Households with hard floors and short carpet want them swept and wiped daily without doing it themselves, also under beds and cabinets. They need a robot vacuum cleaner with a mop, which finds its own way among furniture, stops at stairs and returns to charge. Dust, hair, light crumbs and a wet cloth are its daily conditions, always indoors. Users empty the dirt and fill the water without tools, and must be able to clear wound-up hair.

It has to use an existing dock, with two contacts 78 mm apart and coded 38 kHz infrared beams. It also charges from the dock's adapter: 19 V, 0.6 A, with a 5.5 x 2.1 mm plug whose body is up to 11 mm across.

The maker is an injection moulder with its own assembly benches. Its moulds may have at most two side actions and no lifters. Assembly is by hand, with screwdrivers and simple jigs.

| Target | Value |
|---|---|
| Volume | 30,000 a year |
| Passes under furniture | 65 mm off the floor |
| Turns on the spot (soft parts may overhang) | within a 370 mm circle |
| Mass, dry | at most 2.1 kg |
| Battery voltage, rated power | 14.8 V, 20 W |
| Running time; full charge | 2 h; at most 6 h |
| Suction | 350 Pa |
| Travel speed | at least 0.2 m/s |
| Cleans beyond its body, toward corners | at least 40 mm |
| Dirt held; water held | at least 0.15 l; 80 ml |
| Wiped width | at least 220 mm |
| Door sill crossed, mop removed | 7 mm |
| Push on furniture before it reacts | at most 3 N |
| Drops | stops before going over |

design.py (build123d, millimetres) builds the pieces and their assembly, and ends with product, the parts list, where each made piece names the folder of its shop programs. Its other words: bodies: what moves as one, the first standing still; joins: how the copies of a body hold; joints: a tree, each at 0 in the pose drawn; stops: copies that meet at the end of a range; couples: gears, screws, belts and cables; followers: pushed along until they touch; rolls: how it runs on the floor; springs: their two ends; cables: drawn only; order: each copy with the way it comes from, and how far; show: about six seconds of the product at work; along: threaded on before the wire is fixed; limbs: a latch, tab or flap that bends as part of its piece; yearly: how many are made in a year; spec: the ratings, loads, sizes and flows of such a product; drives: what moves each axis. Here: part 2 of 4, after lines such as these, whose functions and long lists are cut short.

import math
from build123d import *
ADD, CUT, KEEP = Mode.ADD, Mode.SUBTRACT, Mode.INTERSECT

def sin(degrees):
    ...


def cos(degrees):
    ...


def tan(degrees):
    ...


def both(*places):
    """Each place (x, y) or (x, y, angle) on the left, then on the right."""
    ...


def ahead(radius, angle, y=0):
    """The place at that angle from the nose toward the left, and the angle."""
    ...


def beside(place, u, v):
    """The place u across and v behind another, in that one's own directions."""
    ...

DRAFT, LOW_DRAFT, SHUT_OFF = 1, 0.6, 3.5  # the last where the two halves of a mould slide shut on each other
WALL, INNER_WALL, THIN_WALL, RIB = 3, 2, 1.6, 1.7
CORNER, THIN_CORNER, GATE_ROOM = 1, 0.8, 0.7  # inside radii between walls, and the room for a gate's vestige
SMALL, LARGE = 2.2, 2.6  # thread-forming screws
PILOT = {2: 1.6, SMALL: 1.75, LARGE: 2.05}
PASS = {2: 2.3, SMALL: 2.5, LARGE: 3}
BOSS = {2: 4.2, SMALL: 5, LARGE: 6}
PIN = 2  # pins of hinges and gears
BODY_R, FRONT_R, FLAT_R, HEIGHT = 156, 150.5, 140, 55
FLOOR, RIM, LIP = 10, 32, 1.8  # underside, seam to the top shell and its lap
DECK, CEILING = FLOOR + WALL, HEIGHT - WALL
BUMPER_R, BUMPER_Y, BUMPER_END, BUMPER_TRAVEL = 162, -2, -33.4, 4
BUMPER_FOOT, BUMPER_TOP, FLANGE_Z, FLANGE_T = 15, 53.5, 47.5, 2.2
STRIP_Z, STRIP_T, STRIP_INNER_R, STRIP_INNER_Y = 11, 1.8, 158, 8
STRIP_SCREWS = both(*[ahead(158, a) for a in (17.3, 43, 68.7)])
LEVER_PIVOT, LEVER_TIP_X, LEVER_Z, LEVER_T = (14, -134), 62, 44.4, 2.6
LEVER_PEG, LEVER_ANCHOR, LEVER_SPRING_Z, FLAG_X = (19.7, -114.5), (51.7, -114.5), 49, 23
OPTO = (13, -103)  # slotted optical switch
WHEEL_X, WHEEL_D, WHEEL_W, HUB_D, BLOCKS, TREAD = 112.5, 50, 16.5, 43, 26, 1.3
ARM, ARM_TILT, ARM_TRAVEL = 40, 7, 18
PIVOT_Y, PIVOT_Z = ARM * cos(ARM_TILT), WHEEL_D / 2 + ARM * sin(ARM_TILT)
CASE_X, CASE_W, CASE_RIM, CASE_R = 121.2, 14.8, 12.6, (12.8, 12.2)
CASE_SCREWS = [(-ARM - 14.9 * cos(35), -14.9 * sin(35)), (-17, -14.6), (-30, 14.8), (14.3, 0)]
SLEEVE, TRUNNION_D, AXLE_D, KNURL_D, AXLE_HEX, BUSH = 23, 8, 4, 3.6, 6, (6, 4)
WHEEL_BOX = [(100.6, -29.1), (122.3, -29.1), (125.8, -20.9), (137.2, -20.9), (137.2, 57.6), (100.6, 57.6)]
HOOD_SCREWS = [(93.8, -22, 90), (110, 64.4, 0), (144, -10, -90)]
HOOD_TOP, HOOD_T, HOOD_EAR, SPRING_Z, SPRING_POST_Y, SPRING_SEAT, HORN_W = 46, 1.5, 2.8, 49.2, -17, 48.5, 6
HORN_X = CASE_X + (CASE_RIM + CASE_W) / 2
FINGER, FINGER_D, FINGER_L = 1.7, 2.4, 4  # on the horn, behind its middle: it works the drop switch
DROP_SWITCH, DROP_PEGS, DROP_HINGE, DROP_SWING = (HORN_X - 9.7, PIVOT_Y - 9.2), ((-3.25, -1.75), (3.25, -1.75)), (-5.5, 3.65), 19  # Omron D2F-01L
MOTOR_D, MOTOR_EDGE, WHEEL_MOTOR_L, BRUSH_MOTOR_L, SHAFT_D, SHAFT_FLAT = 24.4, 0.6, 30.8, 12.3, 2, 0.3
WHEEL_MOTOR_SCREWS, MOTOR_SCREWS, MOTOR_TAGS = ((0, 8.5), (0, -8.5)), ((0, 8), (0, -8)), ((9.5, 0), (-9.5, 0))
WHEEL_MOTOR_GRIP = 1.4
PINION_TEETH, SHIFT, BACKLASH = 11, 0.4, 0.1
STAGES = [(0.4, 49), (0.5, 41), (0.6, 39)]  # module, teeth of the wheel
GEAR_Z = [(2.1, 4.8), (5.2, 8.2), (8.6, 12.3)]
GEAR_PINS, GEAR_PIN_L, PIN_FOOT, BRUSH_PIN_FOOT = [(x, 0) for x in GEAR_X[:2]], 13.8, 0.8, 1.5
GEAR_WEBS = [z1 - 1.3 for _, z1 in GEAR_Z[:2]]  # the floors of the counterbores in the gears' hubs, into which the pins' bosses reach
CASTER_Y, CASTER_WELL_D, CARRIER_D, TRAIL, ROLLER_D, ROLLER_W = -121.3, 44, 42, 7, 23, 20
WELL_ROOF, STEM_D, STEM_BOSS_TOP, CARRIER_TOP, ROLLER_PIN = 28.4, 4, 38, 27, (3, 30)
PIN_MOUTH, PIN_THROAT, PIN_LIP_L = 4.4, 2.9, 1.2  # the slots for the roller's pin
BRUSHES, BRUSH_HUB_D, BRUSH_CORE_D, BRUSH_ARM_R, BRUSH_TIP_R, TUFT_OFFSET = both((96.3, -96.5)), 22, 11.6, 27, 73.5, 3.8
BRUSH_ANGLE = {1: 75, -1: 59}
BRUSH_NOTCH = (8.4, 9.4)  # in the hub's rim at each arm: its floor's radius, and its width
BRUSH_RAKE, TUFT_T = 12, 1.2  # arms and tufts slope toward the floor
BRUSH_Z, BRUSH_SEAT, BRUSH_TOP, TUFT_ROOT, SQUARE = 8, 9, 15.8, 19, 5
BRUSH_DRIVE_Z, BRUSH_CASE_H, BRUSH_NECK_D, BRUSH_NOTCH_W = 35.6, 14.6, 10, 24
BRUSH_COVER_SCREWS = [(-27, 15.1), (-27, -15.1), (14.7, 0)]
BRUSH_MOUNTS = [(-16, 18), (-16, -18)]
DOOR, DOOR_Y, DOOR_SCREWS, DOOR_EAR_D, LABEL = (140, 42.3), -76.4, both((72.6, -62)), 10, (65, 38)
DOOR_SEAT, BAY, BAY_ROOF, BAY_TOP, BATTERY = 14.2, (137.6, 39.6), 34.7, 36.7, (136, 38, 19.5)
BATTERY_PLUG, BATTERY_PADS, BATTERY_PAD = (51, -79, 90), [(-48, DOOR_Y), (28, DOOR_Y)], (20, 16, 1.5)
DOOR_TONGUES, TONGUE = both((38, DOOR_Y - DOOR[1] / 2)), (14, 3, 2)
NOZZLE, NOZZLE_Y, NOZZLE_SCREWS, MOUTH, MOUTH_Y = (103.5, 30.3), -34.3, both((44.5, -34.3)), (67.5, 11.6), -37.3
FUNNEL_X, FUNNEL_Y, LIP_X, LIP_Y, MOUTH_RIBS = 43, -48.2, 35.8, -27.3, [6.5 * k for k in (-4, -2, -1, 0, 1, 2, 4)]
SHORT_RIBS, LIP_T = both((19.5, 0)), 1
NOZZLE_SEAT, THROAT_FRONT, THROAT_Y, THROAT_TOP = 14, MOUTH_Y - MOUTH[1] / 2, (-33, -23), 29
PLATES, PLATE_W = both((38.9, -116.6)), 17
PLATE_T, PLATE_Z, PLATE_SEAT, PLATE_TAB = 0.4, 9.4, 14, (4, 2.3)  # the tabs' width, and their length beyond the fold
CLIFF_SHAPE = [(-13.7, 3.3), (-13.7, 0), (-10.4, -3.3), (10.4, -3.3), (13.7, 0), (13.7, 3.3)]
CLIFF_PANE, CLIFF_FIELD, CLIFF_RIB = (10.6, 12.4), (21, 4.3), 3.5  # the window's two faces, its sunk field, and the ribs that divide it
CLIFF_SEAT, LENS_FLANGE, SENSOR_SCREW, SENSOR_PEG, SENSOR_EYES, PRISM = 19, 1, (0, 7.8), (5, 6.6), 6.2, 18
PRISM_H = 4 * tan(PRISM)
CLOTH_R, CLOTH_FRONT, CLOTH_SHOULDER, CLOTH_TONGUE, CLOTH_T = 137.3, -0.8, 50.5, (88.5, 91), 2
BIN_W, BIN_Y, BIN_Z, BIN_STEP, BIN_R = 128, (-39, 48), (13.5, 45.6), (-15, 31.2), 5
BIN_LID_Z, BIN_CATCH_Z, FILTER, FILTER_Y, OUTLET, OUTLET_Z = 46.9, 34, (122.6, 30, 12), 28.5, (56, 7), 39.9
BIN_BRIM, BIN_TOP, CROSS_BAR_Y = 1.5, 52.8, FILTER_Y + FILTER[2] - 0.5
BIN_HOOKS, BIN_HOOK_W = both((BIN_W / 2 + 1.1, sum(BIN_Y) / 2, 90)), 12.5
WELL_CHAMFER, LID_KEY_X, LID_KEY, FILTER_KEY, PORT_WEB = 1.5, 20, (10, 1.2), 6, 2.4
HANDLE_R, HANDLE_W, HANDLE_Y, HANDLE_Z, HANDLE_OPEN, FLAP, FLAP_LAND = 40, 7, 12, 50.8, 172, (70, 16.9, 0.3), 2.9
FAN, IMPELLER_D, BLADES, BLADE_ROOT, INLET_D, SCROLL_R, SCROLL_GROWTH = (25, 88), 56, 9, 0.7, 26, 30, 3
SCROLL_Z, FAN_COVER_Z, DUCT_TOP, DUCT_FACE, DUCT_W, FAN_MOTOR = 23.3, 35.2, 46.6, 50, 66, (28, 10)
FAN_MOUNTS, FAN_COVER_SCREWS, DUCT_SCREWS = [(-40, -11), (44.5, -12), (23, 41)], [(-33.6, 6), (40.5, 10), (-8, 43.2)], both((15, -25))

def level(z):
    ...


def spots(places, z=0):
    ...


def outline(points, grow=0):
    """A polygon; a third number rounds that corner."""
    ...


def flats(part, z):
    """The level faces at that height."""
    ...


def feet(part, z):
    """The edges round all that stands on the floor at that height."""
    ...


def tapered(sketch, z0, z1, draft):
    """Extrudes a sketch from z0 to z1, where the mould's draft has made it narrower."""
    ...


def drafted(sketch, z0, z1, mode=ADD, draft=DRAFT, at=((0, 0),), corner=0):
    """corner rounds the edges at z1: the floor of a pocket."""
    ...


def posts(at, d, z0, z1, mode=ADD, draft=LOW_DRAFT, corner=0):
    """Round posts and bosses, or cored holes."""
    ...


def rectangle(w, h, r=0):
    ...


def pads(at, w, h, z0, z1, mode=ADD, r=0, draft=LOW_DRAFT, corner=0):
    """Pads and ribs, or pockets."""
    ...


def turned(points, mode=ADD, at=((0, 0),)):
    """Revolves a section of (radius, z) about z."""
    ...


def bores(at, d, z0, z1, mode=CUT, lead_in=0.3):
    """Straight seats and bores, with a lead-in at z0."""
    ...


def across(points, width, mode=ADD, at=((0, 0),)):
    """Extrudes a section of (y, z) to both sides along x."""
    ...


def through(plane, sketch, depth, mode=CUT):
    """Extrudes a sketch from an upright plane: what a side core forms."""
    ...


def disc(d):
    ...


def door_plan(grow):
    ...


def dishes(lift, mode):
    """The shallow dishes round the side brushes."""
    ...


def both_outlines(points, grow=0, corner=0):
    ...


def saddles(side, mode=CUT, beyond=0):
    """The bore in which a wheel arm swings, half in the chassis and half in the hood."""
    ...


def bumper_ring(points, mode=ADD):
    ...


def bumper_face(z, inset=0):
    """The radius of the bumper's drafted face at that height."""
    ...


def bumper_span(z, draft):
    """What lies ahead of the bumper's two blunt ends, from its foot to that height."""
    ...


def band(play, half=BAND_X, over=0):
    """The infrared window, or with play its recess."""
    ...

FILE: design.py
def make_bumper_window():
    with BuildPart() as window:
        add(band(0))
    return window.part


def make_bumper_strip():
    with BuildPart() as strip:
        bumper_ring([(140, STRIP_Z), (BUMPER_R - 2.2, STRIP_Z), (BUMPER_R - 0.05, STRIP_Z + 2.2), (BUMPER_R, BUMPER_FOOT), (BUMPER_R - 2, BUMPER_FOOT), (BUMPER_R - 2.6, STRIP_Z + STRIP_T), (140, STRIP_Z + STRIP_T)])
        posts([(0, STRIP_INNER_Y)], 2 * STRIP_INNER_R, STRIP_Z, BUMPER_FOOT, CUT, 0)
        add(bumper_span(STRIP_Z, LOW_DRAFT), mode=KEEP)
        posts(STRIP_SCREWS, 7, STRIP_Z, BUMPER_FOOT)
        bumper_ring([(BUMPER_R - 2.2, STRIP_Z), (BUMPER_R + 1, STRIP_Z), (BUMPER_R - 0.05, STRIP_Z + 2.2)], CUT)
        posts(STRIP_SCREWS, 4.8, STRIP_Z, STRIP_Z + 2, CUT, 2)
        posts(STRIP_SCREWS, PASS[SMALL] + 0.1, STRIP_Z + 2, BUMPER_FOOT, CUT, DRAFT)
    return strip.part


def make_bumper_lever(side=1):
    nose = 2.5
    reach = bumper_face(LEVER_Z + LEVER_T, WALL + nose)
    px, py = LEVER_PIVOT
    tip = (LEVER_TIP_X - px, BUMPER_Y - math.sqrt(reach**2 - LEVER_TIP_X**2) - py)
    flag = (FLAG_X - px, OPTO[1] - py)
    with BuildPart() as lever:
        with BuildSketch():
            Circle(4.5)
            for end, width in ((tip, 3.4), (flag, 3.2)):
                SlotCenterPoint((end[0] / 2, end[1] / 2), end, width)
            with Locations(tip):
                Circle(nose)
            Circle(BOSS[SMALL] / 2 + 0.1, mode=CUT)
        extrude(amount=LEVER_T)
        pads([((FLAG_X + OPTO[0] + 1.3) / 2 - px, flag[1])], FLAG_X - OPTO[0] - 1.3, 1.3, 0, 7)
        posts([(LEVER_PEG[0] - px, LEVER_PEG[1] - py)], 2, LEVER_T, CEILING - 0.3 - LEVER_Z)
        if side < 0:
            mirror(about=Plane.YZ, mode=Mode.REPLACE)
    return lever.part


def make_left_bumper_lever():
    return make_bumper_lever(1)


def make_right_bumper_lever():
    return make_bumper_lever(-1)


# Underside fittings


def make_battery_door():
    with BuildPart() as room:
        pads([(0, DOOR_Y)], DOOR[0] - 3, DOOR[1] - 3, DOOR_SEAT, FLOOR + INNER_WALL, r=1)
        dishes(INNER_WALL - 0.3, CUT)
        posts(DOOR_SCREWS, DOOR_EAR_D - 1, FLOOR, DOOR_SEAT, CUT, 0)
        pads([(x, DOOR_Y) for x in (-48, -16, 16, 48)], 1.2, DOOR[1], FLOOR, DOOR_SEAT, CUT)
    with BuildPart() as door:
        drafted(door_plan(0.08), DOOR_SEAT, FLOOR)
        add(room.part, mode=CUT)
        width, reach, t = TONGUE  # two tongues carry the front edge
        across([(0.5, DOOR_SEAT), (-reach, DOOR_SEAT), (-reach, DOOR_SEAT - t + 0.6), (0.6 - reach, DOOR_SEAT - t), (0.5, DOOR_SEAT - t)], width, at=DOOR_TONGUES)
        dishes(0, CUT)
        pads([(0, DOOR_Y)], *LABEL, FLOOR, FLOOR + 0.3, CUT, 0.5, 0)
        posts(DOOR_SCREWS, 6.2, FLOOR, DOOR_SEAT - 2, CUT, 0)
        posts(DOOR_SCREWS, PASS[LARGE], FLOOR, DOOR_SEAT, CUT, 0)
    return door.part


def make_battery_pad():
    with BuildPart() as pad:
        pads([(0, 0)], *BATTERY_PAD[:2], 0, BATTERY_PAD[2], r=1, draft=0)
    return pad.part


def make_label():
    with BuildPart() as label:
        pads([(0, 0)], LABEL[0] - 2, LABEL[1] - 2, 0, 0.2, r=0.5, draft=0)
    return label.part


def lip_plan():
    """The scraper's foot: behind the mouth, and forward along both sides of the funnel."""
    rear = MOUTH_Y + MOUTH[1] / 2
    side = [(LIP_X, LIP_Y), (FUNNEL_X + 1.6, FUNNEL_Y), (FUNNEL_X, FUNNEL_Y), (LIP_X - 0.2, rear)]
    return outline(side + [(-x, y) for x, y in side[::-1]])


def make_nozzle_plate():
    rear, mouth = MOUTH_Y + MOUTH[1] / 2, rectangle(MOUTH[0], MOUTH[1] - 0.1)
    with BuildPart() as plate:
        pads([(0, NOZZLE_Y)], *NOZZLE, NOZZLE_SEAT, FLOOR, r=1.5)
        loft([level(FLOOR) * outline([(-FUNNEL_X, FUNNEL_Y), (FUNNEL_X, FUNNEL_Y), (LIP_X - 0.2, rear), (0.2 - LIP_X, rear)]), level(NOZZLE_SEAT - 1) * Pos(0, MOUTH_Y - 0.05) * mouth], ruled=True, mode=CUT)
        drafted(mouth, NOZZLE_SEAT - 1, NOZZLE_SEAT, CUT, at=[(0, MOUTH_Y - 0.05)])
        pads(NOZZLE_SCREWS, 6, 8, FLOOR, FLOOR + 2.2, CUT, 1.5, 0)
        posts(NOZZLE_SCREWS, PASS[LARGE], FLOOR, NOZZLE_SEAT, CUT, 0)
        # Cored from above; three holes key the lip
        pads([(0, -26.4)], MOUTH[0], 7.2, NOZZLE_SEAT, FLOOR + 1.8, CUT, 1, 0)
        pads(both((43, -24.8)), 14, 7.6, NOZZLE_SEAT, FLOOR + 1.8, CUT, 1, 0)
        pads(both((47.8, -43.8)), 4.6, 7.6, NOZZLE_SEAT, FLOOR + 1.8, CUT, 1, 0)
        posts(lip_keys(), 2, FLOOR, FLOOR + 1.8, CUT, -10)
    return plate.part


def lip_keys():
    return [(x, LIP_Y - 1.4) for x in (-26, 0, 26)]


def make_scraper_lip():
    rear, edge, foot = MOUTH_Y + MOUTH[1] / 2, 1, FLOOR - 0.8
    wing = [(FUNNEL_X, FUNNEL_Y), (FUNNEL_X + LIP_T + 0.1, FUNNEL_Y), (LIP_X + LIP_T - 0.1, rear), (LIP_X - 0.2, rear)]
    with BuildPart() as lip:
        drafted(both_outlines(wing), foot, edge, draft=LOW_DRAFT)
        across([(FUNNEL_Y - 1, 0), (FUNNEL_Y - 1, foot), (FUNNEL_Y + 1, foot), (rear - 1, edge + 2.5), (rear + 1, edge + 2.5), (rear + 1, 0)], 100, CUT)
        drafted(lip_plan(), FLOOR, foot, draft=0)
        # The thin blade trails, and is free of its wings, so that it folds back on a sill
        across([(rear, foot), (rear + LIP_T, foot), (LIP_Y, edge), (LIP_Y - LIP_T, edge)], 2 * LIP_X - 2.6)
        posts(lip_keys(), 2, FLOOR, FLOOR + 1.8, draft=-10)
    return lip.part


def plate_cup(inset, top):
    """The outside of the drawn charging plate, or with an inset its inside."""
    with BuildPart() as cup:
        pads([(0, 0)], PLATE_W - 2 * inset, PLATE_W - 2 * inset, inset, top, r=2.5 - inset, draft=0)
        fillet(cup.edges().group_by(Axis.Z)[0], 1.3 - inset)
    return cup.part


PLATE_FOLD = PLATE_SEAT + INNER_WALL - PLATE_T - PLATE_Z
PLATE_TAB_TOP = PLATE_FOLD + math.pi / 2 * 1.5 * PLATE_T + PLATE_TAB[1]


def plate_blank(top=PLATE_TAB_TOP):
    """The plate as it is drawn and trimmed, with its two tabs upright."""
    with BuildPart() as plate:
        add(plate_cup(0, top))
        add(plate_cup(PLATE_T, top), mode=CUT)
        pads(both((PLATE_TAB[0] / 2 + 5, 0)), 10, 20, PLATE_SEAT - PLATE_Z, top, CUT, draft=0)
    return plate.part


def make_charging_plate():
    side, t, z = PLATE_W / 2, PLATE_T, PLATE_FOLD
    with BuildPart() as plate:
        add(plate_blank(z))
        # The tabs are folded over inside the chassis
        with BuildSketch(Plane.YZ):
            with Locations((side - 2 * t, z)):
                Circle(2 * t)
                Circle(t, mode=CUT)
                Rectangle(2 * t, 2 * t, align=Align.MIN, mode=KEEP)
            with Locations((side - 2 * t, z + t)):
                Rectangle(PLATE_TAB[1], t, align=(Align.MAX, Align.MIN))
            mirror(about=Plane.YZ)
        extrude(amount=PLATE_TAB[0] / 2, both=True)
    return plate.part


def sensor_plan():
    return outline([(-11.7, -3.5), (11.7, -3.5), (11.7, 3.5), (6.4, 11), (-6.4, 11), (-11.7, 3.5)])


def make_cliff_holder():
    """Opaque: lamp and receiver each look down a tunnel of their own, and the two ribs between them reach through the window."""
    face, back = (z - CLIFF_SEAT for z in CLIFF_PANE)
    with BuildPart() as holder:
        drafted(outline(CLIFF_SHAPE, 0.05), 0, back, draft=LOW_DRAFT)
        with BuildSketch():  # flange
            add(outline(CLIFF_SHAPE, 1.1))
            add(sensor_plan())
        extrude(amount=LENS_FLANGE)
        with BuildSketch(mode=Mode.PRIVATE) as tunnels:
            add(outline(CLIFF_SHAPE, -1.05))
            with Locations(*both((CLIFF_RIB, 0))):
                Rectangle(1, 10, mode=CUT)
        drafted(tunnels.sketch, LENS_FLANGE, back, CUT, LOW_DRAFT)
        pads(both((CLIFF_RIB, 0)), 1, CLIFF_FIELD[1] - 0.2, back, face, draft=0)
        posts([SENSOR_SCREW], PASS[SMALL], 0, LENS_FLANGE, CUT, 0)
        posts([SENSOR_PEG], 1.8, LENS_FLANGE, LENS_FLANGE + 1.6, draft=0)
    return holder.part


def make_cliff_window():
    face, back = (z - CLIFF_SEAT for z in CLIFF_PANE)
    with BuildPart() as window:
        drafted(outline(CLIFF_SHAPE), back, face, draft=0)
        pads([(0, 0)], *CLIFF_FIELD, face, face + 0.7, CUT, draft=0)
        pads(both((CLIFF_RIB, 0)), 1.2, CLIFF_FIELD[1], face, back, CUT, draft=0)
        # Two prisms turn the beam and the receiver's view 10 degrees toward each other
        across([(-2.1, back), (1.9, back), (1.9, back + PRISM_H)], 4, at=both((SENSOR_EYES, 0, 90)))
        posts([(0, 0)], 2, back, back + PRISM_H)  # a pip for the gate, between the two beams
    return window.part


# Gears


def teeth(module, count, shift, thin):
    """Involute teeth, 20 degrees; one points along +x."""
    pitch = module * count / 2
    base, root, tip = pitch * cos(20), pitch - module * (1.25 - shift), pitch + module * min(1 + shift, 1.25)
    involute = lambda r: math.tan(math.acos(base / r)) - math.acos(base / r)
    half = lambda r: (module * (math.pi / 2 + 2 * shift * math.tan(math.radians(20))) - thin) / (2 * pitch) + involute(pitch) - involute(max(r, base))
    at = lambda r, way: Vector(r * math.cos(half(r)), way * r * math.sin(half(r)))
    foot = base if base - root > 0.12 else root
    tooth = [Edge.make_three_point_arc(at(foot, way), at((foot + tip) / 2, way), at(tip, way)) for way in (-1, 1)]
    tooth += [Edge.make_line(at(root, way), at(foot, way)) for way in (-1, 1) if foot > root]
    tooth += [Edge.make_line(at(tip, -1), at(tip, 1)), Edge.make_line(at(root, 1), at(root, -1).rotate(Axis.Z, 360 / count))]
    with BuildSketch() as sketch:
        add(Face(Wire([edge.rotate(Axis.Z, 360 * k / count) for k in range(count) for edge in tooth])))
    return sketch.sketch


def pinion_teeth(stage):
    return teeth(STAGES[stage][0], PINION_TEETH, SHIFT, 0.02)


def wheel_teeth(stage):
    return teeth(*STAGES[stage], -SHIFT, BACKLASH - 0.02)


def shaft_section(grow=0):
    """A motor's 2 mm shaft with its flat."""
    with BuildSketch() as section:
        Circle(SHAFT_D / 2 + grow)
        with Locations((SHAFT_D - SHAFT_FLAT + grow, 0)):
            Rectangle(SHAFT_D, SHAFT_D + 1, mode=CUT)
    return section.sketch


def make_pinion():
    z0, z1 = GEAR_Z[0]
    with BuildPart() as pinion:
        drafted(pinion_teeth(0), z0 - 0.2, z1 + 0.2, draft=0)
        drafted(shaft_section(-0.02), z0 - 0.2, z1 + 0.2, CUT, 0)
    return pinion.part


def compound_gear(stage):
    z0, z1 = GEAR_Z[stage]
    top, root = GEAR_Z[stage + 1][1] + 0.1, STAGES[stage][0] * (STAGES[stage][1] / 2 - 1.65)
    with BuildPart() as gear:
        drafted(wheel_teeth(stage), z0, z1, draft=0)
        drafted(pinion_teeth(stage + 1), z1, top, draft=0)
        turned([(3.9, z0), (root - 1.3, z0), (root - 1.5, z1 - 1.5), (4.1, z1 - 1.5)], CUT)
        posts([(0, 0)], 5.3, z0, GEAR_WEBS[stage], CUT, DRAFT)
        bores([(0, 0)], PIN + 0.12, GEAR_WEBS[stage], top)
    return gear.part


def make_first_gear():
    return compound_gear(0)


def make_second_gear():
    return compound_gear(1)


def hexagon(flats):
    with BuildSketch() as sketch:
        RegularPolygon(flats / 2, 6, major_radius=False)
    return sketch.sketch


def last_wheel():
    z0, z1 = GEAR_Z[2]
    drafted(wheel_teeth(2), z0, z1, draft=0)
    turned([(5.2, z1), (5.4, z0 + 1.8), (9, z0 + 1.8), (9.2, z1)], CUT)


def make_axle_gear():
    z0, z1 = GEAR_Z[2]
    with BuildPart() as gear:
        last_wheel()
        posts([(0, 0)], 6.4, z0, z0 - 0.4, draft=0)
        drafted(hexagon(AXLE_HEX + 0.05), z1, z1 - 2.1, CUT, 0)
        bores([(0, 0)], AXLE_D - 0.02, z1 - 2.1, z0 - 0.4)
    return gear.part


def make_brush_gear():
    z0, z1 = GEAR_Z[2]
    neck, end = BRUSH_DRIVE_Z - BRUSH_TOP - 0.2, BRUSH_DRIVE_Z - BRUSH_SEAT
    with BuildPart() as gear:
        last_wheel()
        posts([(0, 0)], 9, z1, z1 + 0.2, draft=0)
        posts([(0, 0)], 7, z1, neck)
        pads([(0, 0)], SQUARE, SQUARE, neck, end, r=0.8)
        posts([(0, 0)], 3.4, z0, neck - 1.6, CUT)
        posts([(0, 0)], PILOT[SMALL], end, neck, CUT)
    return gear.part


# Wheel modules: z runs outward from the gear case's back, x from the axle to the pivot


def case_plan(grow, ears=(), ear_d=0):
    front, rear = CASE_R[0] + grow, CASE_R[1] + grow
    lean = math.degrees(math.asin((front - rear) / ARM))
    ends = [[(x + r * sin(lean), s * r * cos(lean)) for s in (1, -1)] for x, r in ((-ARM, front), (0, rear))]
    with BuildSketch() as plan:
        with BuildLine():
            ThreePointArc(ends[0][0], (-ARM - front, 0), ends[0][1])
            ThreePointArc(ends[1][0], (rear, 0), ends[1][1])
            for a, b in zip(*ends):
                Line(a, b)
        make_face()
        if ears:
            with Locations(*ears):
                Circle(ear_d / 2)
    return plan.sketch


def motor_side_seats():
    """Thrust bosses, pin holes and motor holes in the wall that carries a motor."""
    for pin, z in zip(GEAR_PINS, GEAR_WEBS):
        posts([pin], 4.8, THIN_WALL, z - 0.15)
        bores([pin], PIN + 0.02, z - 0.15, PIN_FOOT)
    bores([(0, 0)], 6.3, 0, THIN_WALL)


def far_side_seats(foot):
    """The posts and the pin holes in the wall across from the motor; bosses on its outside let the blind holes run 2 deep or more."""
    floor = foot + GEAR_PIN_L + 0.15
    posts(GEAR_PINS, 4.8, CASE_RIM + 1, floor + 0.8)
    posts([(0, 0)], 3, CASE_RIM, GEAR_Z[0][1] + 0.8)  # keeps the pinion from walking off its shaft
    posts(GEAR_PINS[:1], 4.8, CASE_RIM, GEAR_Z[1][1] + 0.3)
    for pin, mouth in zip(GEAR_PINS, (GEAR_Z[1][1] + 0.3, CASE_RIM)):
        bores([pin], PIN + 0.02, mouth, floor)


def make_gear_case(side=1):
    axle, inner, outer = [(-ARM, 0)], GEAR_Z[2][0] - 0.6, -7
    with BuildPart() as case:
        drafted(case_plan(1.55, CASE_SCREWS, BOSS[2] + 0.2), 0, CASE_RIM, draft=LOW_DRAFT)
        drafted(case_plan(0.15), CASE_RIM, THIN_WALL, CUT, DRAFT, corner=THIN_CORNER)
        # Motor sleeve, which is the inner journal, and the axle's boss
        posts([(0, 0)], 2 * CASE_R[1] + 3.1, 0, -SLEEVE)
        posts([(0, 0)], MOTOR_D + 0.56, -SLEEVE, 0, CUT, corner=MOTOR_EDGE)
        posts(axle, 9.4, 0, outer, draft=DRAFT)
        posts(axle, 8.7, THIN_WALL, inner, draft=DRAFT)
        fillet(feet(case, 0) + feet(case, THIN_WALL), THIN_CORNER)
        posts(axle, AXLE_D + 0.6, 0, outer, CUT, -DRAFT)
        posts(axle, AXLE_D + 0.6, 0, inner, CUT, -DRAFT)
        bores(axle, BUSH[0] - 0.04, outer, outer + BUSH[1], lead_in=1.2)
        bores(axle, BUSH[0] - 0.04, inner, inner - BUSH[1], lead_in=1.2)
        motor_side_seats()
        posts(WHEEL_MOTOR_SCREWS, 2.8, 0, THIN_WALL, CUT, 0)
        posts(WHEEL_MOTOR_SCREWS, 5.4, WHEEL_MOTOR_GRIP, THIN_WALL, CUT, 0)
        posts(CASE_SCREWS, PILOT[2], CASE_RIM, THIN_WALL, CUT)
        if side < 0:
            mirror(about=Plane.XZ, mode=Mode.REPLACE)
    return case.part


def make_gear_cover(side=1):
    horn = SPRING_Z - PIVOT_Z
    with BuildPart() as cover:
        with BuildSketch(level(CASE_RIM)):
            add(case_plan(1.85, CASE_SCREWS, 5.6))
            with Locations(Rot(Z=-ARM_TILT)):  # horn for the spring
                with Locations((0, horn / 2)):
                    SlotCenterToCenter(horn, HORN_W, rotation=90)
                with Locations((-0.6, horn)):
                    Circle(1, mode=CUT)
        extrude(amount=CASE_W - CASE_RIM)
        with BuildSketch(level(CASE_RIM)):  # lap that keeps the grease in
            add(case_plan(-0.05))
            add(case_plan(-1.05), mode=CUT)
            with Locations((-ARM - 5, 0)):
                Rectangle(30, 40, mode=CUT)
        extrude(amount=-1)
        posts([(0, 0)], TRUNNION_D, CASE_W, CASE_W + 3.3, draft=0)
        posts([(0, 0)], TRUNNION_D - 3.6, CASE_W + 3.3, CASE_W - 0.6, CUT)
        posts([beside((0, 0, -ARM_TILT), FINGER, horn)], FINGER_D, CASE_RIM, CASE_RIM - FINGER_L)
        far_side_seats(PIN_FOOT)
        turned([(0, CASE_RIM), (PASS[2] / 2, CASE_RIM), (PASS[2] / 2, CASE_W - 0.95), (1.9, CASE_W - 0.2), (1.9, CASE_W), (0, CASE_W)], CUT, CASE_SCREWS)
        if side < 0:
            mirror(about=Plane.XZ, mode=Mode.REPLACE)
    return cover.part


def hood_body(inset):
    """The outside of the wheel's hood, or with an inset its inside."""
    arch = WHEEL_D / 2 + 2.2 - inset * 0.9
    with BuildPart() as body:
        pads([(WHEEL_X, 14)], 70, 110, PIVOT_Z, HOOD_TOP - inset, draft=0)
        with BuildSketch(level(WHEEL_D / 2)):
            Polygon((90, 0), (CASE_X + 4 - inset, 0), (CASE_X + 1.6 - inset, arch), (90, arch), align=None)
        revolve(axis=Axis((0, 0, WHEEL_D / 2), (1, 0, 0)))
        drafted(outline(WHEEL_BOX, 2.1 - inset * 1.2), PIVOT_Z, HEIGHT, KEEP, LOW_DRAFT)
        if inset:
            fillet(body.edges() - flats(body, PIVOT_Z).edges(), THIN_CORNER)
        else:
            fillet(flats(body, HOOD_TOP).edges().filter_by(lambda edge: math.dist(tuple(edge.center())[:2], (WHEEL_X, 0)) < arch - 5), THIN_CORNER)
    return body.part

def make_wheel_hood(side=1):
    under = HOOD_TOP - HOOD_T
    slot_front = PIVOT_Y - HORN_W / 2 / cos(ARM_TRAVEL) - (HOOD_TOP - PIVOT_Z) * math.tan(math.radians(ARM_TRAVEL))
    slot_rear = PIVOT_Y + HORN_W / 2 + 0.4
    slope = ARM_TILT - math.degrees(math.asin((CASE_R[0] - CASE_R[1]) / ARM))
    back = lambda y: (y, WHEEL_D / 2 + (CASE_R[0] + 1.85 + y * sin(slope)) / cos(slope))  # the gear cover's upper edge
    with BuildPart() as hood:
        add(hood_body(0))
        pads([beside(p, 0, -1.2) for p in HOOD_SCREWS], 7, 9.4, PIVOT_Z, PIVOT_Z + HOOD_EAR, r=2, draft=0)
        add(hood_body(HOOD_T), mode=CUT)
        # Ribs that reach down into the wheel box and locate the hood
        pads([(WHEEL_X - 6, WHEEL_BOX[0][1] + 0.1), (WHEEL_X - 6, WHEEL_BOX[4][1] - 0.1)], 3, 2, under + 0.5, PIVOT_Z)
        pads([(WHEEL_X - 6, WHEEL_BOX[0][1] + 0.42), (WHEEL_X - 6, WHEEL_BOX[4][1] - 0.42)], 2.6, 1, PIVOT_Z, PIVOT_Z - 1.5, draft=0)
        saddles(1)
        posts(HOOD_SCREWS, PASS[LARGE], PIVOT_Z, PIVOT_Z + HOOD_EAR, CUT, 0)
        # The robot stands on this corbel, right over the axle
        with BuildPart():
            pads([(HORN_X + 1.2, 1.2)], 5.4, 2.4, under + 0.5, back(0)[1])
            across([back(-1), back(4), (4, WHEEL_D / 2), (-1, WHEEL_D / 2)], 10, CUT, [(HORN_X, 0)])
        # The front end of this slot stops the horn when the wheel hangs out; its notch lets the finger through
        pads([(HORN_X, (slot_front + slot_rear) / 2)], CASE_W - CASE_RIM + 0.5, slot_rear - slot_front, under, HOOD_TOP, CUT, draft=0)
        pads([(HORN_X - FINGER_L / 2 - 1.1, PIVOT_Y + FINGER)], FINGER_L + 0.8, FINGER_D + 0.6, under, HOOD_TOP, CUT, draft=0)
        posts([(HORN_X, SPRING_POST_Y)], BOSS[SMALL], HOOD_TOP, SPRING_SEAT)
        posts([(HORN_X, SPRING_POST_Y)], BOSS[SMALL], under, SPRING_SEAT - 8)
        posts([(HORN_X, SPRING_POST_Y)], PILOT[SMALL], SPRING_SEAT, SPRING_SEAT - 7, CUT)
        posts([(DROP_SWITCH[0] + x, DROP_SWITCH[1] + y) for x, y in DROP_PEGS], 1.85, HOOD_TOP, HOOD_TOP + 5, draft=0)
        if side < 0:
            mirror(about=Plane.YZ, mode=Mode.REPLACE)
    return hood.part


def make_left_gear_case():
    return make_gear_case(1)


def make_right_gear_case():
    return make_gear_case(-1)


def make_left_gear_cover():
    return make_gear_cover(1)


def make_right_gear_cover():
    return make_gear_cover(-1)


def make_left_wheel_hood():
    return make_wheel_hood(1)


def make_right_wheel_hood():
    return make_wheel_hood(-1)


def hub_rim(mode):
    """The rim's face, with the ridge that holds the tyre."""
    turned([(0, 0), (HUB_D / 2, 0), (HUB_D / 2 + 0.1, WHEEL_W / 2 - 1), (HUB_D / 2 + 0.8, WHEEL_W / 2 - 1), (HUB_D / 2 + 0.8, WHEEL_W / 2 + 1), (HUB_D / 2 + 0.1, WHEEL_W / 2 + 1), (HUB_D / 2, WHEEL_W), (0, WHEEL_W)], mode)


def make_wheel_hub():
    rim, nose = HUB_D / 2 - 1.8, 9.5
    with BuildPart() as hub:
        hub_rim(ADD)
        turned([(0, 0), (rim, 0), (rim - 1.5, 0.8), (0, 0.8)], CUT)
        # Hollow toward the gear case, with a skirt that keeps hair out of the bushes
        turned([(6.6, 2.6), (rim - 0.1, 2.6), (rim + 0.1, WHEEL_W), (0, WHEEL_W), (0, nose), (3.6, nose), (3.7, 2.6), (5, 2.6), (5.2, WHEEL_W - 2), (6.4, WHEEL_W - 2)], CUT)
        pads([ahead(13.1, 60 * k) for k in range(6)], 1.3, 14.2, 2, 10)
        fillet([edge for field in flats(hub, 2.6) if not field.inner_wires() for edge in field.edges()], THIN_CORNER)
        bores([(0, 0)], KNURL_D - 0.05, nose, 1.8)
    return hub.part


def make_tyre():
    root, row = WHEEL_D / 2 - TREAD, WHEEL_W / 2 - 0.8
    with BuildPart() as tyre:
        turned([(0, 0), (root - 0.2, 0), (root, WHEEL_W / 2), (root - 0.2, WHEEL_W), (0, WHEEL_W)])
        with BuildPart():
            for z0, z1, start in ((row, 0, 0), (WHEEL_W - row, WHEEL_W, 0.5)):
                pads([ahead(root + 0.4, (k + start) * 360 / BLOCKS) for k in range(BLOCKS)], 3.2, 2.4, z0, z1, draft=DRAFT)
            turned([(0, 0), (WHEEL_D / 2 - 0.9, 0), (WHEEL_D / 2 - 0.1, 1.2), (WHEEL_D / 2, row), (WHEEL_D / 2, WHEEL_W - row), (WHEEL_D / 2 - 0.1, WHEEL_W - 1.2), (WHEEL_D / 2 - 0.9, WHEEL_W), (0, WHEEL_W)], KEEP)
        hub_rim(CUT)
    return tyre.part


AXLE_TIP = WHEEL_X - WHEEL_W / 2 + 2 - CASE_X
AXLE_SHOULDER, AXLE_HEAD = AXLE_TIP + 7.5, (GEAR_Z[2][1] - 2.1, GEAR_Z[2][1] - 0.1)
AXLE_SHANK = [(0, AXLE_TIP), (KNURL_D / 2 - 0.3, AXLE_TIP), (KNURL_D / 2, AXLE_TIP + 0.4), (KNURL_D / 2, AXLE_SHOULDER), (AXLE_D / 2, AXLE_SHOULDER + 0.4), (AXLE_D / 2, AXLE_HEAD[0])]


def make_wheel_axle():
    with BuildPart() as axle:
        turned(AXLE_SHANK + [(0, AXLE_HEAD[0])])
        drafted(hexagon(AXLE_HEX), *AXLE_HEAD, draft=0)
    return axle.part


# Caster: z as on the robot, origin on the swivel


def roller_pocket(grow):
    with BuildSketch() as plan:
        with Locations((0, TRAIL + 4)):
            Rectangle(ROLLER_W + 1 + 2 * grow, ROLLER_D + 12)
        Circle(CARRIER_D / 2 - 1.4 + 2 * grow, mode=KEEP)
        with Locations((0, TRAIL + 12)):  # its front follows the barrel
            Circle(ROLLER_D + 1.2 + grow, mode=KEEP)
        fillet(plan.vertices(), CORNER + grow)
    return plan.sketch


def make_caster_carrier():
    r, axle, roof = CARRIER_D / 2, ROLLER_D / 2, ROLLER_D + 1
    mouth, throat, seat = PIN_MOUTH / 2, PIN_THROAT / 2, ROLLER_PIN[0] / 2
    lip_end, slot_end = ROLLER_W / 2 + 0.6 + PIN_LIP_L, ROLLER_PIN[1] / 2 + 0.3
    with BuildPart() as room:
        with BuildSketch(mode=Mode.PRIVATE) as plan:
            Circle(r - 1.6)
            add(roller_pocket(1.5), mode=CUT)
            with Locations((0, TRAIL + 15.6)):
                Rectangle(50, 20, mode=CUT)
            fillet(plan.vertices().group_by(Axis.Y)[-1], CORNER + 0.2)
        drafted(plan.sketch, CARRIER_TOP, 6, draft=LOW_DRAFT)
        turned([(0, 8.8), (13.5, 8.8, 4), (r, 14.8), (r, CARRIER_TOP), (0, CARRIER_TOP)], KEEP)
        pads([(0, TRAIL + 2)], CARRIER_D, 10.4, 6, axle + 3.2, CUT)
        fillet(room.edges() - flats(room, CARRIER_TOP).edges(), THIN_CORNER)
    with BuildPart() as carrier:
        turned([(0, 6.5), (14.5, 6.5, 8), (r - 0.2, 12.4, 4), (r, CARRIER_TOP), (0, CARRIER_TOP)])
        add(room.part, mode=CUT)
        posts([(0, TRAIL + 1)], 33, 6, 7.2, CUT, 20)  # flat round the roller
        posts([(0, 0)], 8, CARRIER_TOP, WELL_ROOF, draft=0)
        drafted(roller_pocket(0.1), 6, roof, CUT, LOW_DRAFT, corner=THIN_CORNER)
        pads([(0, TRAIL + 4.5)], 17, 9, roof, CARRIER_TOP, CUT, 2)  # the sensor's view of the roller
        # The roller's pin lies in two slots; a thumb snaps it past the short lips at their inner ends, and it pulls out for cleaning
        with BuildSketch(Plane.YZ):
            with Locations((TRAIL, axle)):
                Circle(seat)
                Polygon((-mouth, 6 - axle), (mouth, 6 - axle), (throat, -1), (throat, 0), (-throat, 0), (-throat, -1), align=None)
        extrude(amount=slot_end, both=True, mode=CUT)
        across([(-mouth, 6), (mouth, 6), (seat, axle), (-seat, axle)], slot_end - lip_end, CUT, both(((lip_end + slot_end) / 2, TRAIL)))
        # The stem's head is sunk in the roof, clear of the roller
        posts([(0, 0)], 2 * STEM_HEAD[0] + 0.3, roof, STEM_FOOT, CUT, 0)
        bores([(0, 0)], STEM_D - 0.06, STEM_FOOT, WELL_ROOF)
    return carrier.part


def make_caster_roller():
    r, half, end, bore = ROLLER_D / 2, ROLLER_W / 2, ROLLER_D / 2 - 2.3, ROLLER_PIN[0] / 2 + 0.08
    with BuildPart() as roller:
        with BuildSketch(Plane.XZ):
            with BuildLine():
                ThreePointArc((end, -half), (r, 0), (end, half))
                Polyline((end, half), (bore + 0.1, half), (bore, 0), (bore + 0.1, -half), (end, -half))
            make_face()
        revolve(axis=Axis.Z)
        for s in (1, -1):  # cored from both ends
            turned([(3.2, s * half), (3.35, s), (end - 1.35, s), (end - 1.2, s * half)], CUT)
    return roller.part


STEM_HEAD = (3.2, 1.2)
STEM_FOOT, STEM_GROOVE, STEM_TOP = ROLLER_D + 1 + STEM_HEAD[1], (STEM_BOSS_TOP + 0.2, STEM_BOSS_TOP + 0.85), STEM_BOSS_TOP + 2.4
STEM_BLANK = [(0, STEM_FOOT - STEM_HEAD[1]), (STEM_HEAD[0], STEM_FOOT - STEM_HEAD[1]), (STEM_HEAD[0], STEM_FOOT), (STEM_D / 2, STEM_FOOT), (STEM_D / 2, STEM_TOP - 0.4), (STEM_D / 2 - 0.3, STEM_TOP), (0, STEM_TOP)]


def make_caster_stem():
    with BuildPart() as stem:
        turned(STEM_BLANK)
        turned([(1.6, STEM_GROOVE[0]), (3, STEM_GROOVE[0]), (3, STEM_GROOVE[1]), (1.6, STEM_GROOVE[1])], CUT)  # for a DIN 6799 clip
    return stem.part


# Side brushes


def make_brush_case():  # z runs down from the motor's face
    with BuildPart() as case:
        drafted(case_plan(1.6, BRUSH_COVER_SCREWS, BOSS[SMALL]), BRUSH_CASE_H, THIN_WALL, draft=LOW_DRAFT)
        pads([(x, y * 0.93) for x, y in BRUSH_MOUNTS], 6.4, 9, BRUSH_CASE_H, BRUSH_CASE_H - 2, r=2, draft=0)
        drafted(case_plan(0.1), THIN_WALL, CASE_RIM, CUT, LOW_DRAFT, corner=THIN_CORNER)
        posts([(-ARM, 0)], BRUSH_NECK_D, BRUSH_CASE_H, BRUSH_CASE_H + 3.8)
        posts([(-ARM, 0)], 7.25, CASE_RIM, BRUSH_CASE_H + 3.8, CUT)
        far_side_seats(BRUSH_PIN_FOOT)
        posts(BRUSH_COVER_SCREWS, PILOT[SMALL], THIN_WALL, CASE_RIM, CUT)
        posts(BRUSH_MOUNTS, PASS[SMALL], BRUSH_CASE_H, BRUSH_CASE_H - 2, CUT, 0)
    return case.part


def make_brush_cover():
    with BuildPart() as cover:
        drafted(case_plan(1.5, BRUSH_COVER_SCREWS, BOSS[SMALL]), 0, THIN_WALL, draft=0)
        with BuildSketch(level(THIN_WALL)):
            add(case_plan(-0.05))
            add(case_plan(-1.05), mode=CUT)
            with Locations((0, 0)):
                Rectangle(8, 40, mode=CUT)
        extrude(amount=1)
        posts([(-ARM, 0)], 4.6, THIN_WALL, GEAR_Z[2][0] - 0.25)
        posts([(-ARM, 0)], 3.15, GEAR_Z[2][0] - 0.25, GEAR_Z[2][1])
        posts([(-ARM, 0)], 2, 0, GEAR_Z[2][0] - 2, CUT)
        motor_side_seats()
        posts(MOTOR_SCREWS, PASS[2], 0, THIN_WALL, CUT, 0)
        posts(BRUSH_COVER_SCREWS, PASS[SMALL], 0, THIN_WALL, CUT, 0)
    return cover.part


def core_body(mode, turn=0):
    """The outside of a brush's hard core, with three keys."""
    r = BRUSH_CORE_D / 2
    turned([(0, 5), (r - 0.05, 5.2), (r, BRUSH_Z), (r - 1, BRUSH_Z), (r - 1.1, BRUSH_TOP), (0, BRUSH_TOP)], mode)
    pads([ahead(r - 1.2, turn + 120 * k) for k in range(3)], 2, 1.8, BRUSH_Z, BRUSH_Z + 3, mode, draft=0)


def make_brush_core():
    with BuildPart() as core:
        core_body(ADD)
        posts([(0, 0)], 6.4, 4.5, BRUSH_SEAT - THIN_WALL, CUT, 0)
        posts([(0, 0)], PASS[SMALL], 5, BRUSH_SEAT, CUT, 0)
        pads([(0, 0)], SQUARE + 0.12, SQUARE + 0.12, BRUSH_TOP, BRUSH_SEAT, CUT, 0.6)
    return core.part


def arm_height(radius):
    """The middle of a brush arm, which slopes down from the hub's rim."""
    return BRUSH_Z - (radius - BRUSH_HUB_D / 2) * tan(BRUSH_RAKE)


def tuft_places(side):
    return [Rot(Z=120 * k) * Pos(TUFT_ROOT, side * TUFT_OFFSET, arm_height(TUFT_ROOT)) for k in range(3)]


def straight_tuft(radius):
    """The bundle as it is moulded in, sloping with its arm, out to that radius."""
    with BuildPart() as bundle:
        with Locations(Rot(Y=BRUSH_RAKE)):
            Box((radius - TUFT_ROOT) / cos(BRUSH_RAKE), 3.8, 1.6, align=(Align.MIN, Align.CENTER, Align.CENTER))
    return bundle.part


def make_tuft():
    start, end, bristles = BRUSH_ARM_R - TUFT_ROOT + 0.5, BRUSH_TIP_R - TUFT_ROOT, 8
    high, low = -start * tan(BRUSH_RAKE), TUFT_T / 2 - arm_height(TUFT_ROOT)
    radius = (high - low) / (1 - cos(BRUSH_RAKE))
    landing = start + radius * sin(BRUSH_RAKE)
    with BuildPart() as tuft:
        with BuildSketch(Plane.XZ):
            with Locations((landing, low + radius)):
                Circle(radius + TUFT_T / 2)
                Circle(radius - TUFT_T / 2, mode=CUT)
                Rectangle(landing, 2 * radius, align=Align.MAX, mode=KEEP)
            with Locations((landing, low)):
                Rectangle(end - landing, TUFT_T, align=(Align.MIN, Align.CENTER))
        extrude(amount=5, both=True)
        with BuildSketch():
            for k in range(bristles):
                foot, tip = (k - (bristles - 1) / 2) * 0.46, (k - (bristles - 1) / 2) * 0.94
                Polygon((start, foot - 0.2), (end - abs(tip) * 0.1, tip - 0.38), (end - abs(tip) * 0.1, tip + 0.38), (start, foot + 0.2), align=None)
        extrude(amount=-BRUSH_Z, mode=KEEP)
        add(straight_tuft(BRUSH_ARM_R + 1))
    return tuft.part


def make_brush_hub(side=1):
    r, v = BRUSH_HUB_D / 2, side * TUFT_OFFSET
    with BuildPart() as hub:
        with BuildSketch(Plane.XZ):
            with BuildLine():
                ThreePointArc((BRUSH_CORE_D / 2 - 0.05, 5.2), (8.8, 6.1), (r, BRUSH_Z))
                Polyline((r, BRUSH_Z), (r - 0.2, BRUSH_TOP - 1.3), (0, BRUSH_TOP - 1.3), (0, 5.2), (BRUSH_CORE_D / 2 - 0.05, 5.2))
            make_face()
        revolve(axis=Axis.Z)
        notches = [beside((0, 0, 120 * k), BRUSH_NOTCH[0] + 3, 0.6 * v) for k in range(3)]
        for z in (4, BRUSH_TOP):
            pads(notches, 6, BRUSH_NOTCH[1], BRUSH_Z, z, CUT, draft=-DRAFT)
        with BuildSketch(mode=Mode.PRIVATE) as arm:
            with BuildLine():
                for s in (1, -1):
                    ThreePointArc((6.5, v * 0.42 + s * 3.1), (17, v * 0.92 + s * 3.05), (BRUSH_ARM_R, v + s * 3))
                Line((6.5, v * 0.42 - 3.1), (6.5, v * 0.42 + 3.1))
                Line((BRUSH_ARM_R, v - 3), (BRUSH_ARM_R, v + 3))
            make_face()
        middle = [(6, BRUSH_Z), (r, BRUSH_Z), (BRUSH_ARM_R + 1, arm_height(BRUSH_ARM_R + 1))]
        flank = outline([(x, z - 1.9) for x, z in middle] + [(x, z + 1.9) for x, z in middle[::-1]])
        with BuildPart(mode=Mode.PRIVATE) as body:
            extrude(Plane.XZ * flank, 10, both=True)
            drafted(arm.sketch, 0, BRUSH_TOP, KEEP, 0)
        with PolarLocations(0, 3):
            add(body.part)
        core_body(CUT, -BRUSH_ANGLE[side])
        with Locations(*tuft_places(side)):
            add(straight_tuft(BRUSH_TIP_R), mode=CUT)
    return hub.part


def make_left_brush_hub():
    return make_brush_hub(1)


def make_right_brush_hub():
    return make_brush_hub(-1)


# Dust bin
# Its gaskets are of soft closed-cell EPDM sponge (ASTM D1056 2A0, modulus 0.04 MPa), which is airtight, squeezed by a quarter to a third: the outlet's presses with 4 N, and the bin lifts out with 4.

BIN_MIDDLE, BIN_L = [(0, sum(BIN_Y) / 2)], BIN_Y[1] - BIN_Y[0]


def bin_body(inset):
    with BuildPart() as body:
        pads(BIN_MIDDLE, BIN_W - 2 * inset, BIN_L - 2 * inset, BIN_Z[1], BIN_Z[0] + inset, r=BIN_R - inset, draft=DRAFT)
        pads([(0, BIN_STEP[0] + inset - 20)], BIN_W + 10, 40, BIN_Z[0], BIN_STEP[1] + inset, CUT, draft=DRAFT, corner=THIN_CORNER + inset)
    return body.part


def make_bin():
    floor = BIN_Z[0] + INNER_WALL
    with BuildPart() as room:
        add(bin_body(INNER_WALL))
        fillet(room.edges() - flats(room, BIN_Z[1]).edges(), THIN_CORNER)
    with BuildPart() as dust_bin:
        add(bin_body(0))
        fillet(dust_bin.edges().group_by(Axis.Z)[0], INNER_WALL)  # it slides in past the outlet gasket
        pads([(s * BIN_W / 2, BIN_MIDDLE[0][1]) for s in (1, -1)], 1.9, 16, BIN_Z[1], BIN_CATCH_Z)
        # A lid that is turned round lands on this key with one of its tabs
        across([(0.5, BIN_Z[1]), (-LID_KEY[1], BIN_Z[1]), (0.05 - LID_KEY[1], BIN_Z[1] - 1.5), (0.5, BIN_Z[1] - 3)], LID_KEY[0], at=[(LID_KEY_X, BIN_Y[0])])
        add(room.part, mode=CUT)
        # Guides and sills of the filter; only the front left guide is short, for the filter's key
        guides = (FILTER_Y - 1.05, FILTER_Y + FILTER[2] + 2.2)
        keyed, *plain = both(*[(BIN_W / 2 - 3.5, y) for y in guides])
        pads([keyed], 4.2, 1.9, floor - 0.5, BIN_Z[1] - FILTER_KEY - 0.3, draft=0.5)
        pads(plain, 4.2, 1.9, floor - 0.5, BIN_Z[1], draft=0.5)
        pads([(0, y) for y in guides], BIN_W - 8, 1.8, floor - 0.5, floor + 2.4, draft=0)
        pads([(0, sum(THROAT_Y) / 2)], MOUTH[0] - 3.5, THROAT_Y[1] - THROAT_Y[0], BIN_STEP[1], BIN_STEP[1] + INNER_WALL, CUT, 1, 0)
        through(Plane((FAN[0], BIN_Y[1] + 1, OUTLET_Z), x_dir=(1, 0, 0), z_dir=(0, -1, 0)), rectangle(*OUTLET, 2), 3.5)
    return dust_bin.part


def bin_hook_flanks(back):
    """A hook of the bin's lid narrows from its root, and so does the window over its barb."""
    return tapered(outline([(x * BIN_HOOK_W / 2, y) for x, y in ((-1, back), (1, back), (1, 1.9), (-1, 1.9))]), BIN_LID_Z + THIN_WALL, BIN_STEP[1] - 4, SHUT_OFF)[0]


def make_bin_lid():
    top = BIN_LID_Z + THIN_WALL
    with BuildPart() as lid:
        pads(BIN_MIDDLE, BIN_W + 5.2, BIN_L + 2 * BIN_BRIM, BIN_LID_Z, top, r=BIN_R, draft=0)
        # A frame and a cross rib keep the lid flat on its gasket; the top lid holds the bin down by them
        drafted(frame_plan(BIN_W - 4, BIN_L, RIB, BIN_R), top, BIN_TOP, draft=LOW_DRAFT, at=BIN_MIDDLE)
        pads([(0, CROSS_BAR_Y)], BIN_W - 6, RIB, top, BIN_TOP)
        *fields, brim = flats(lid, top).sort_by(lambda face: face.outer_wire().length)
        fillet(feet(brim, top) + [edge for field in fields for edge in field.edges()], THIN_CORNER)
        through(Plane((-BIN_W / 2, HANDLE_Y, HANDLE_Z), z_dir=(1, 0, 0)), disc(PIN + 0.6), BIN_W)
        # Two hooks, and eight locating tabs with lead-ins to the bin and to its well; a window over each barb frees it from the mould
        barb = [(0, 0), (1, 0), (1, -0.5), (-0.1, -2.6), (-0.2, -6), (-1.25, -6)]  # with a tail for the fingertip
        with BuildPart(mode=Mode.PRIVATE) as hook:
            across([(-0.16, top), *[(y, BIN_CATCH_Z + z) for y, z in barb], (-1.45, BIN_LID_Z), (-1.43, top)], BIN_HOOK_W + 1)
            add(bin_hook_flanks(-4), mode=KEEP)
        with Locations(*spots(BIN_HOOKS)):
            add(bin_hook_flanks(-0.8), mode=CUT)
            add(hook.part)
        tab = [(-0.1, 0), (-0.15, -4.1), (-0.3, -4.5), (-0.85, -4.5), (-1.15, -3.9), (0.05 - BIN_BRIM, -1), (0.05 - BIN_BRIM, 0)]
        tabs = [*both((BIN_W / 2, BIN_Y[0] + 12, 90), (BIN_W / 2, BIN_Y[1] - 12, 90), (45, BIN_Y[0], 0)), (-45, BIN_Y[1], 180), (-LID_KEY_X, BIN_Y[1], 180)]
        across([(y, BIN_LID_Z + z) for y, z in tab], LID_KEY[0], at=tabs)
        # Lugs of the handle
        lugs = both((HANDLE_R + HANDLE_W / 2 + 2.3, 0))
        across([(HANDLE_Y - 3, top), (HANDLE_Y + 3, top), (HANDLE_Y + 2, HANDLE_Z + 1.95, 1.5), (HANDLE_Y - 2, HANDLE_Z + 1.95, 1.5)], 4, at=lugs)
        through(Plane((-BIN_W / 2, HANDLE_Y, HANDLE_Z), z_dir=(1, 0, 0)), disc(PIN - 0.03), BIN_W)
    return lid.part


def make_bin_handle():
    half = HANDLE_Z - BIN_LID_Z - THIN_WALL
    with BuildPart() as handle:
        with BuildSketch():
            Circle(HANDLE_R + HANDLE_W / 2)
            Circle(HANDLE_R - HANDLE_W / 2, mode=CUT)
            Rectangle(100, 50, align=(Align.CENTER, Align.MIN), mode=CUT)
        extrude(amount=1.5, both=True)
        for x in (HANDLE_R - HANDLE_W / 2 - 0.1, -HANDLE_R - HANDLE_W / 2 - 0.1):
            through(Plane((x, 0, 0), z_dir=(1, 0, 0)), disc(2 * half - 0.3), HANDLE_W + 0.2, ADD)
        through(Plane((-50, 0, 0), z_dir=(1, 0, 0)), disc(PIN + 0.15), 100)
        posts([(0, -HANDLE_R)], 4, -1.5, -half, draft=0)
    return handle.part


def make_filter_frame():
    w, h, depth = FILTER
    with BuildPart() as frame:
        pads([(0, 0)], w, h, depth, 0, r=1.5, draft=0.5)
        pads([(0, 0)], w - 3, h - 3, depth, 1.4, CUT, 0.5, 0.5)
        pads([((k - 2) * 23.2, 0) for k in range(5)], 21.2, h - 6.5, 0, 1.4, CUT, 1, 0)
        pads([(w / 2 - 1.3, (FILTER_KEY + 1 - h) / 2)], 1.8, FILTER_KEY - 1, 0, -2.4, draft=0)  # any other way round, this key lands on a guide
    return frame.part


def make_screen():
    with BuildPart() as screen:
        pads([(0, 0)], FILTER[0] - 3.6, FILTER[1] - 3.6, 0, 0.3, r=0.5, draft=0)
    return screen.part


def make_filter():
    w, h, depth, pleats = FILTER[0] - 3.2, FILTER[1] - 3.2, FILTER[2] - 2, 24
    step = (w - 2) / pleats / 2
    folds = [(1 - w / 2 + k * step, 0.6 + k % 2 * (depth - 2.2)) for k in range(2 * pleats + 1)]
    with BuildPart() as cartridge:
        pads([(0, 0)], w, h, 0, depth, r=0.5, draft=0)
        pads([(0, 0)], w - 2.4, h - 2.4, 0, depth, CUT, draft=0)
        extrude(Plane.XZ * outline(folds + [(x, z + 1) for x, z in folds[::-1]]), h / 2 - 1, both=True)
    return cartridge.part


def frame_plan(w, h, web, r):
    with BuildSketch() as plan:
        RectangleRounded(w, h, r)
        RectangleRounded(w - 2 * web, h - 2 * web, max(r - web, 1), mode=CUT)
    return plan.sketch


def make_lid_gasket():
    with BuildPart() as gasket:
        with BuildSketch():
            add(frame_plan(BIN_W - 0.4, BIN_L - 0.4, 3.2, BIN_R))
            with Locations((0, CROSS_BAR_Y - BIN_MIDDLE[0][1])):
                Rectangle(BIN_W - 4, 4)
        extrude(amount=2)
    return gasket.part


def make_inlet_gasket():
    with BuildPart() as gasket:
        extrude(frame_plan(MOUTH[0] + 2 * PORT_WEB, THROAT_Y[1] - THROAT_Y[0] + 2 * PORT_WEB, PORT_WEB, 2), 3)
    return gasket.part


def make_outlet_gasket():
    with BuildPart() as gasket:
        extrude(frame_plan(OUTLET[0] + 2 * PORT_WEB, OUTLET[1] + 2 * PORT_WEB, PORT_WEB, 2), 3)
    return gasket.part


def make_filter_gasket():
    """Seals the filter's sides and foot; the cross bar of the lid's gasket seals its top."""
    with BuildPart() as gasket:
        with BuildSketch():
            add(frame_plan(FILTER[0] - 0.4, FILTER[1] - 0.4, 3.2, 1.5))
            with Locations((0, -FILTER[1] / 2)):
                Rectangle(FILTER[0] - 6.8, 10, mode=CUT)
        extrude(amount=2)
    return gasket.part


def make_flap():
    with BuildPart() as flap:
        pads([(0, 0)], *FLAP[:2], 0, FLAP[2], r=2, draft=0)
    return flap.part


# Fan: origin on its axis, z as on the robot


def scroll_plan(grow, mouth=-34):
    """A volute of four arcs, and the outlet."""
    a, r = SCROLL_GROWTH / 2, SCROLL_R + grow
    side = SCROLL_R - 7.5 - grow
    start = 180 - math.degrees(math.asin((side + a) / r))
    with BuildSketch() as plan:
        with BuildLine():
            first = CenterArc((-a, -a), r, start, 180 - start)
            for k, centre in enumerate(((a, -a), (a, a), (-a, a)), 1):
                last = CenterArc(centre, r + k * SCROLL_GROWTH, 90 + 90 * k, 90)
            Polyline(last @ 1, (mouth, (last @ 1).Y), (mouth, side), first @ 0)
        make_face()
        if not grow:
            fillet(plan.vertices().sort_by_distance(first @ 0)[0], 1)
    return plan.sketch


def make_scroll():
    floor = SCROLL_Z + THIN_WALL
    with BuildPart() as scroll:
        drafted(scroll_plan(1.8), SCROLL_Z, FAN_COVER_Z, draft=LOW_DRAFT)
        posts(FAN_COVER_SCREWS, BOSS[SMALL] + 0.4, SCROLL_Z, FAN_COVER_Z)
        pads([(x * 0.95, y * 0.95, math.degrees(math.atan2(y, x))) for x, y in FAN_MOUNTS], 16, 11.4, SCROLL_Z, floor, r=5, draft=0)
        drafted(scroll_plan(0, -36), FAN_COVER_Z, floor, CUT, LOW_DRAFT, corner=THIN_CORNER)
        bores([(0, 0)], 6.3, SCROLL_Z, floor)
        posts(MOTOR_SCREWS, PASS[2], SCROLL_Z, floor, CUT, 0)
        posts(FAN_MOUNTS, 6.6, SCROLL_Z, floor, CUT, 0)
        posts(FAN_COVER_SCREWS, PILOT[SMALL], FAN_COVER_Z, floor, CUT)
    return scroll.part


def duct_plan(inset):
    face, half, r = DUCT_FACE - FAN[1] + inset, DUCT_W / 2 - inset, INLET_D / 2 + 4.5 - inset
    knee = face + 7 - 1.2 * inset
    with BuildSketch() as plan:
        with BuildLine():
            nose = CenterArc((0, 0), r, 25, 130)
            Polyline(nose @ 1, (-half, knee), (-half, face), (half, face), (half, knee), nose @ 0)
        make_face()
    return plan.sketch


def make_fan_cover():
    top, face = FAN_COVER_Z + THIN_WALL, DUCT_FACE - FAN[1]
    with BuildPart() as cover:
        with BuildSketch(level(FAN_COVER_Z)):
            add(scroll_plan(1.7))
            add(duct_plan(0))
            with Locations(*FAN_COVER_SCREWS):
                Circle(BOSS[SMALL] / 2 + 0.2)
            Circle(INLET_D / 2, mode=CUT)
        extrude(amount=THIN_WALL)
        chamfer(cover.edges().filter_by(GeomType.CIRCLE).group_by(Axis.Z)[-1].filter_by(lambda e: abs(e.radius - INLET_D / 2) < 0.01), 0.7)
        pads([(0, face + 0.6)], DUCT_W, 1.2, FAN_COVER_Z, FAN_COVER_Z - 2.4, draft=0)
        posts(DUCT_SCREWS, BOSS[SMALL], top, DUCT_TOP - 3.8)
        posts(DUCT_SCREWS, PILOT[SMALL], DUCT_TOP - 3.8, top, CUT)
        posts(FAN_COVER_SCREWS, PASS[SMALL], FAN_COVER_Z, top, CUT, 0)
    return cover.part


def duct_body(inset):
    with BuildPart() as body:
        drafted(duct_plan(inset), FAN_COVER_Z + THIN_WALL, DUCT_TOP - inset, draft=0.5)
        fillet(body.edges().group_by(Axis.Z)[-1], 2 - inset)
    return body.part


def duct_mouth():
    with BuildPart() as mouth:
        pads([(0, DUCT_FACE - FAN[1] + 2)], OUTLET[0] + 0.4, 5.4, FAN_COVER_Z + THIN_WALL, OUTLET_Z + OUTLET[1] / 2, draft=SHUT_OFF)
    return mouth.part


def make_air_duct():
    seat = DUCT_TOP - 3.8
    with BuildPart() as duct:
        add(duct_body(0))
        add(duct_body(THIN_WALL), mode=CUT)
        add(duct_mouth(), mode=CUT)
        posts(DUCT_SCREWS, 7.6, DUCT_TOP - 1, seat)
        posts(DUCT_SCREWS, 4.8, DUCT_TOP, seat + THIN_WALL, CUT)
        posts(DUCT_SCREWS, PASS[SMALL], seat, seat + THIN_WALL, CUT, 0)
    return duct.part


def make_impeller():
    back, tip, r = SCROLL_Z + 3.8, FAN_COVER_Z - 0.7, IMPELLER_D / 2
    with BuildPart() as impeller:
        turned([(0, back - 1.6), (2.8, back - 1.6), (2.9, back), (r + 1, back), (r + 1, back + 1.3), (6, back + 1.3), (2.9, back + 3.4), (2.7, back + 5), (0, back + 5)])
        with BuildSketch(mode=Mode.PRIVATE) as blade:  # swept back
            with BuildLine(mode=Mode.PRIVATE) as camber:
                ThreePointArc((11.5, 0), (19.5 * cos(32), -19.5 * sin(32)), ((r - 0.8) * cos(56), -(r - 0.8) * sin(56)))
            SlotArc(camber.edges()[0], 1.25)
        drafted(blade.sketch, back + 1, tip, draft=LOW_DRAFT, at=[(0, 0, 360 * k / BLADES) for k in range(BLADES)])
        fillet([edge for edge in feet(impeller, back + 1.3) if not edge.is_closed], BLADE_ROOT)
        posts([(0, 0)], IMPELLER_D, SCROLL_Z, FAN_COVER_Z, KEEP, 0)
        drafted(shaft_section(-0.01), back - 1.6, back + 5, CUT, 0)
    return impeller.part


# Mop


def mop_plan(inset):
    """A half moon with a tongue between the wheels."""
    r, shoulder = CLOTH_R - inset, CLOTH_SHOULDER + inset
    corner = math.sqrt(r**2 - shoulder**2)
    side = [(corner, shoulder, 4), (CLOTH_TONGUE[1] - inset, shoulder, 10 + inset), (CLOTH_TONGUE[0] - inset, CLOTH_FRONT + inset, 3.5 - inset * 0.7)]
    corners = side + [(-x, y, radius) for x, y, radius in side[::-1]]
    with BuildSketch() as plan:
        with BuildLine():
            Polyline(*[p[:2] for p in corners])
            ThreePointArc((-corner, shoulder), (0, r), (corner, shoulder))
        make_face()
        for x, y, radius in corners:
            fillet(plan.vertices().sort_by_distance((x, y, 0))[0], radius)
    return plan.sketch


def make_cloth():
    with BuildPart() as cloth:
        extrude(mop_plan(0), CLOTH_T)
    return cloth.part
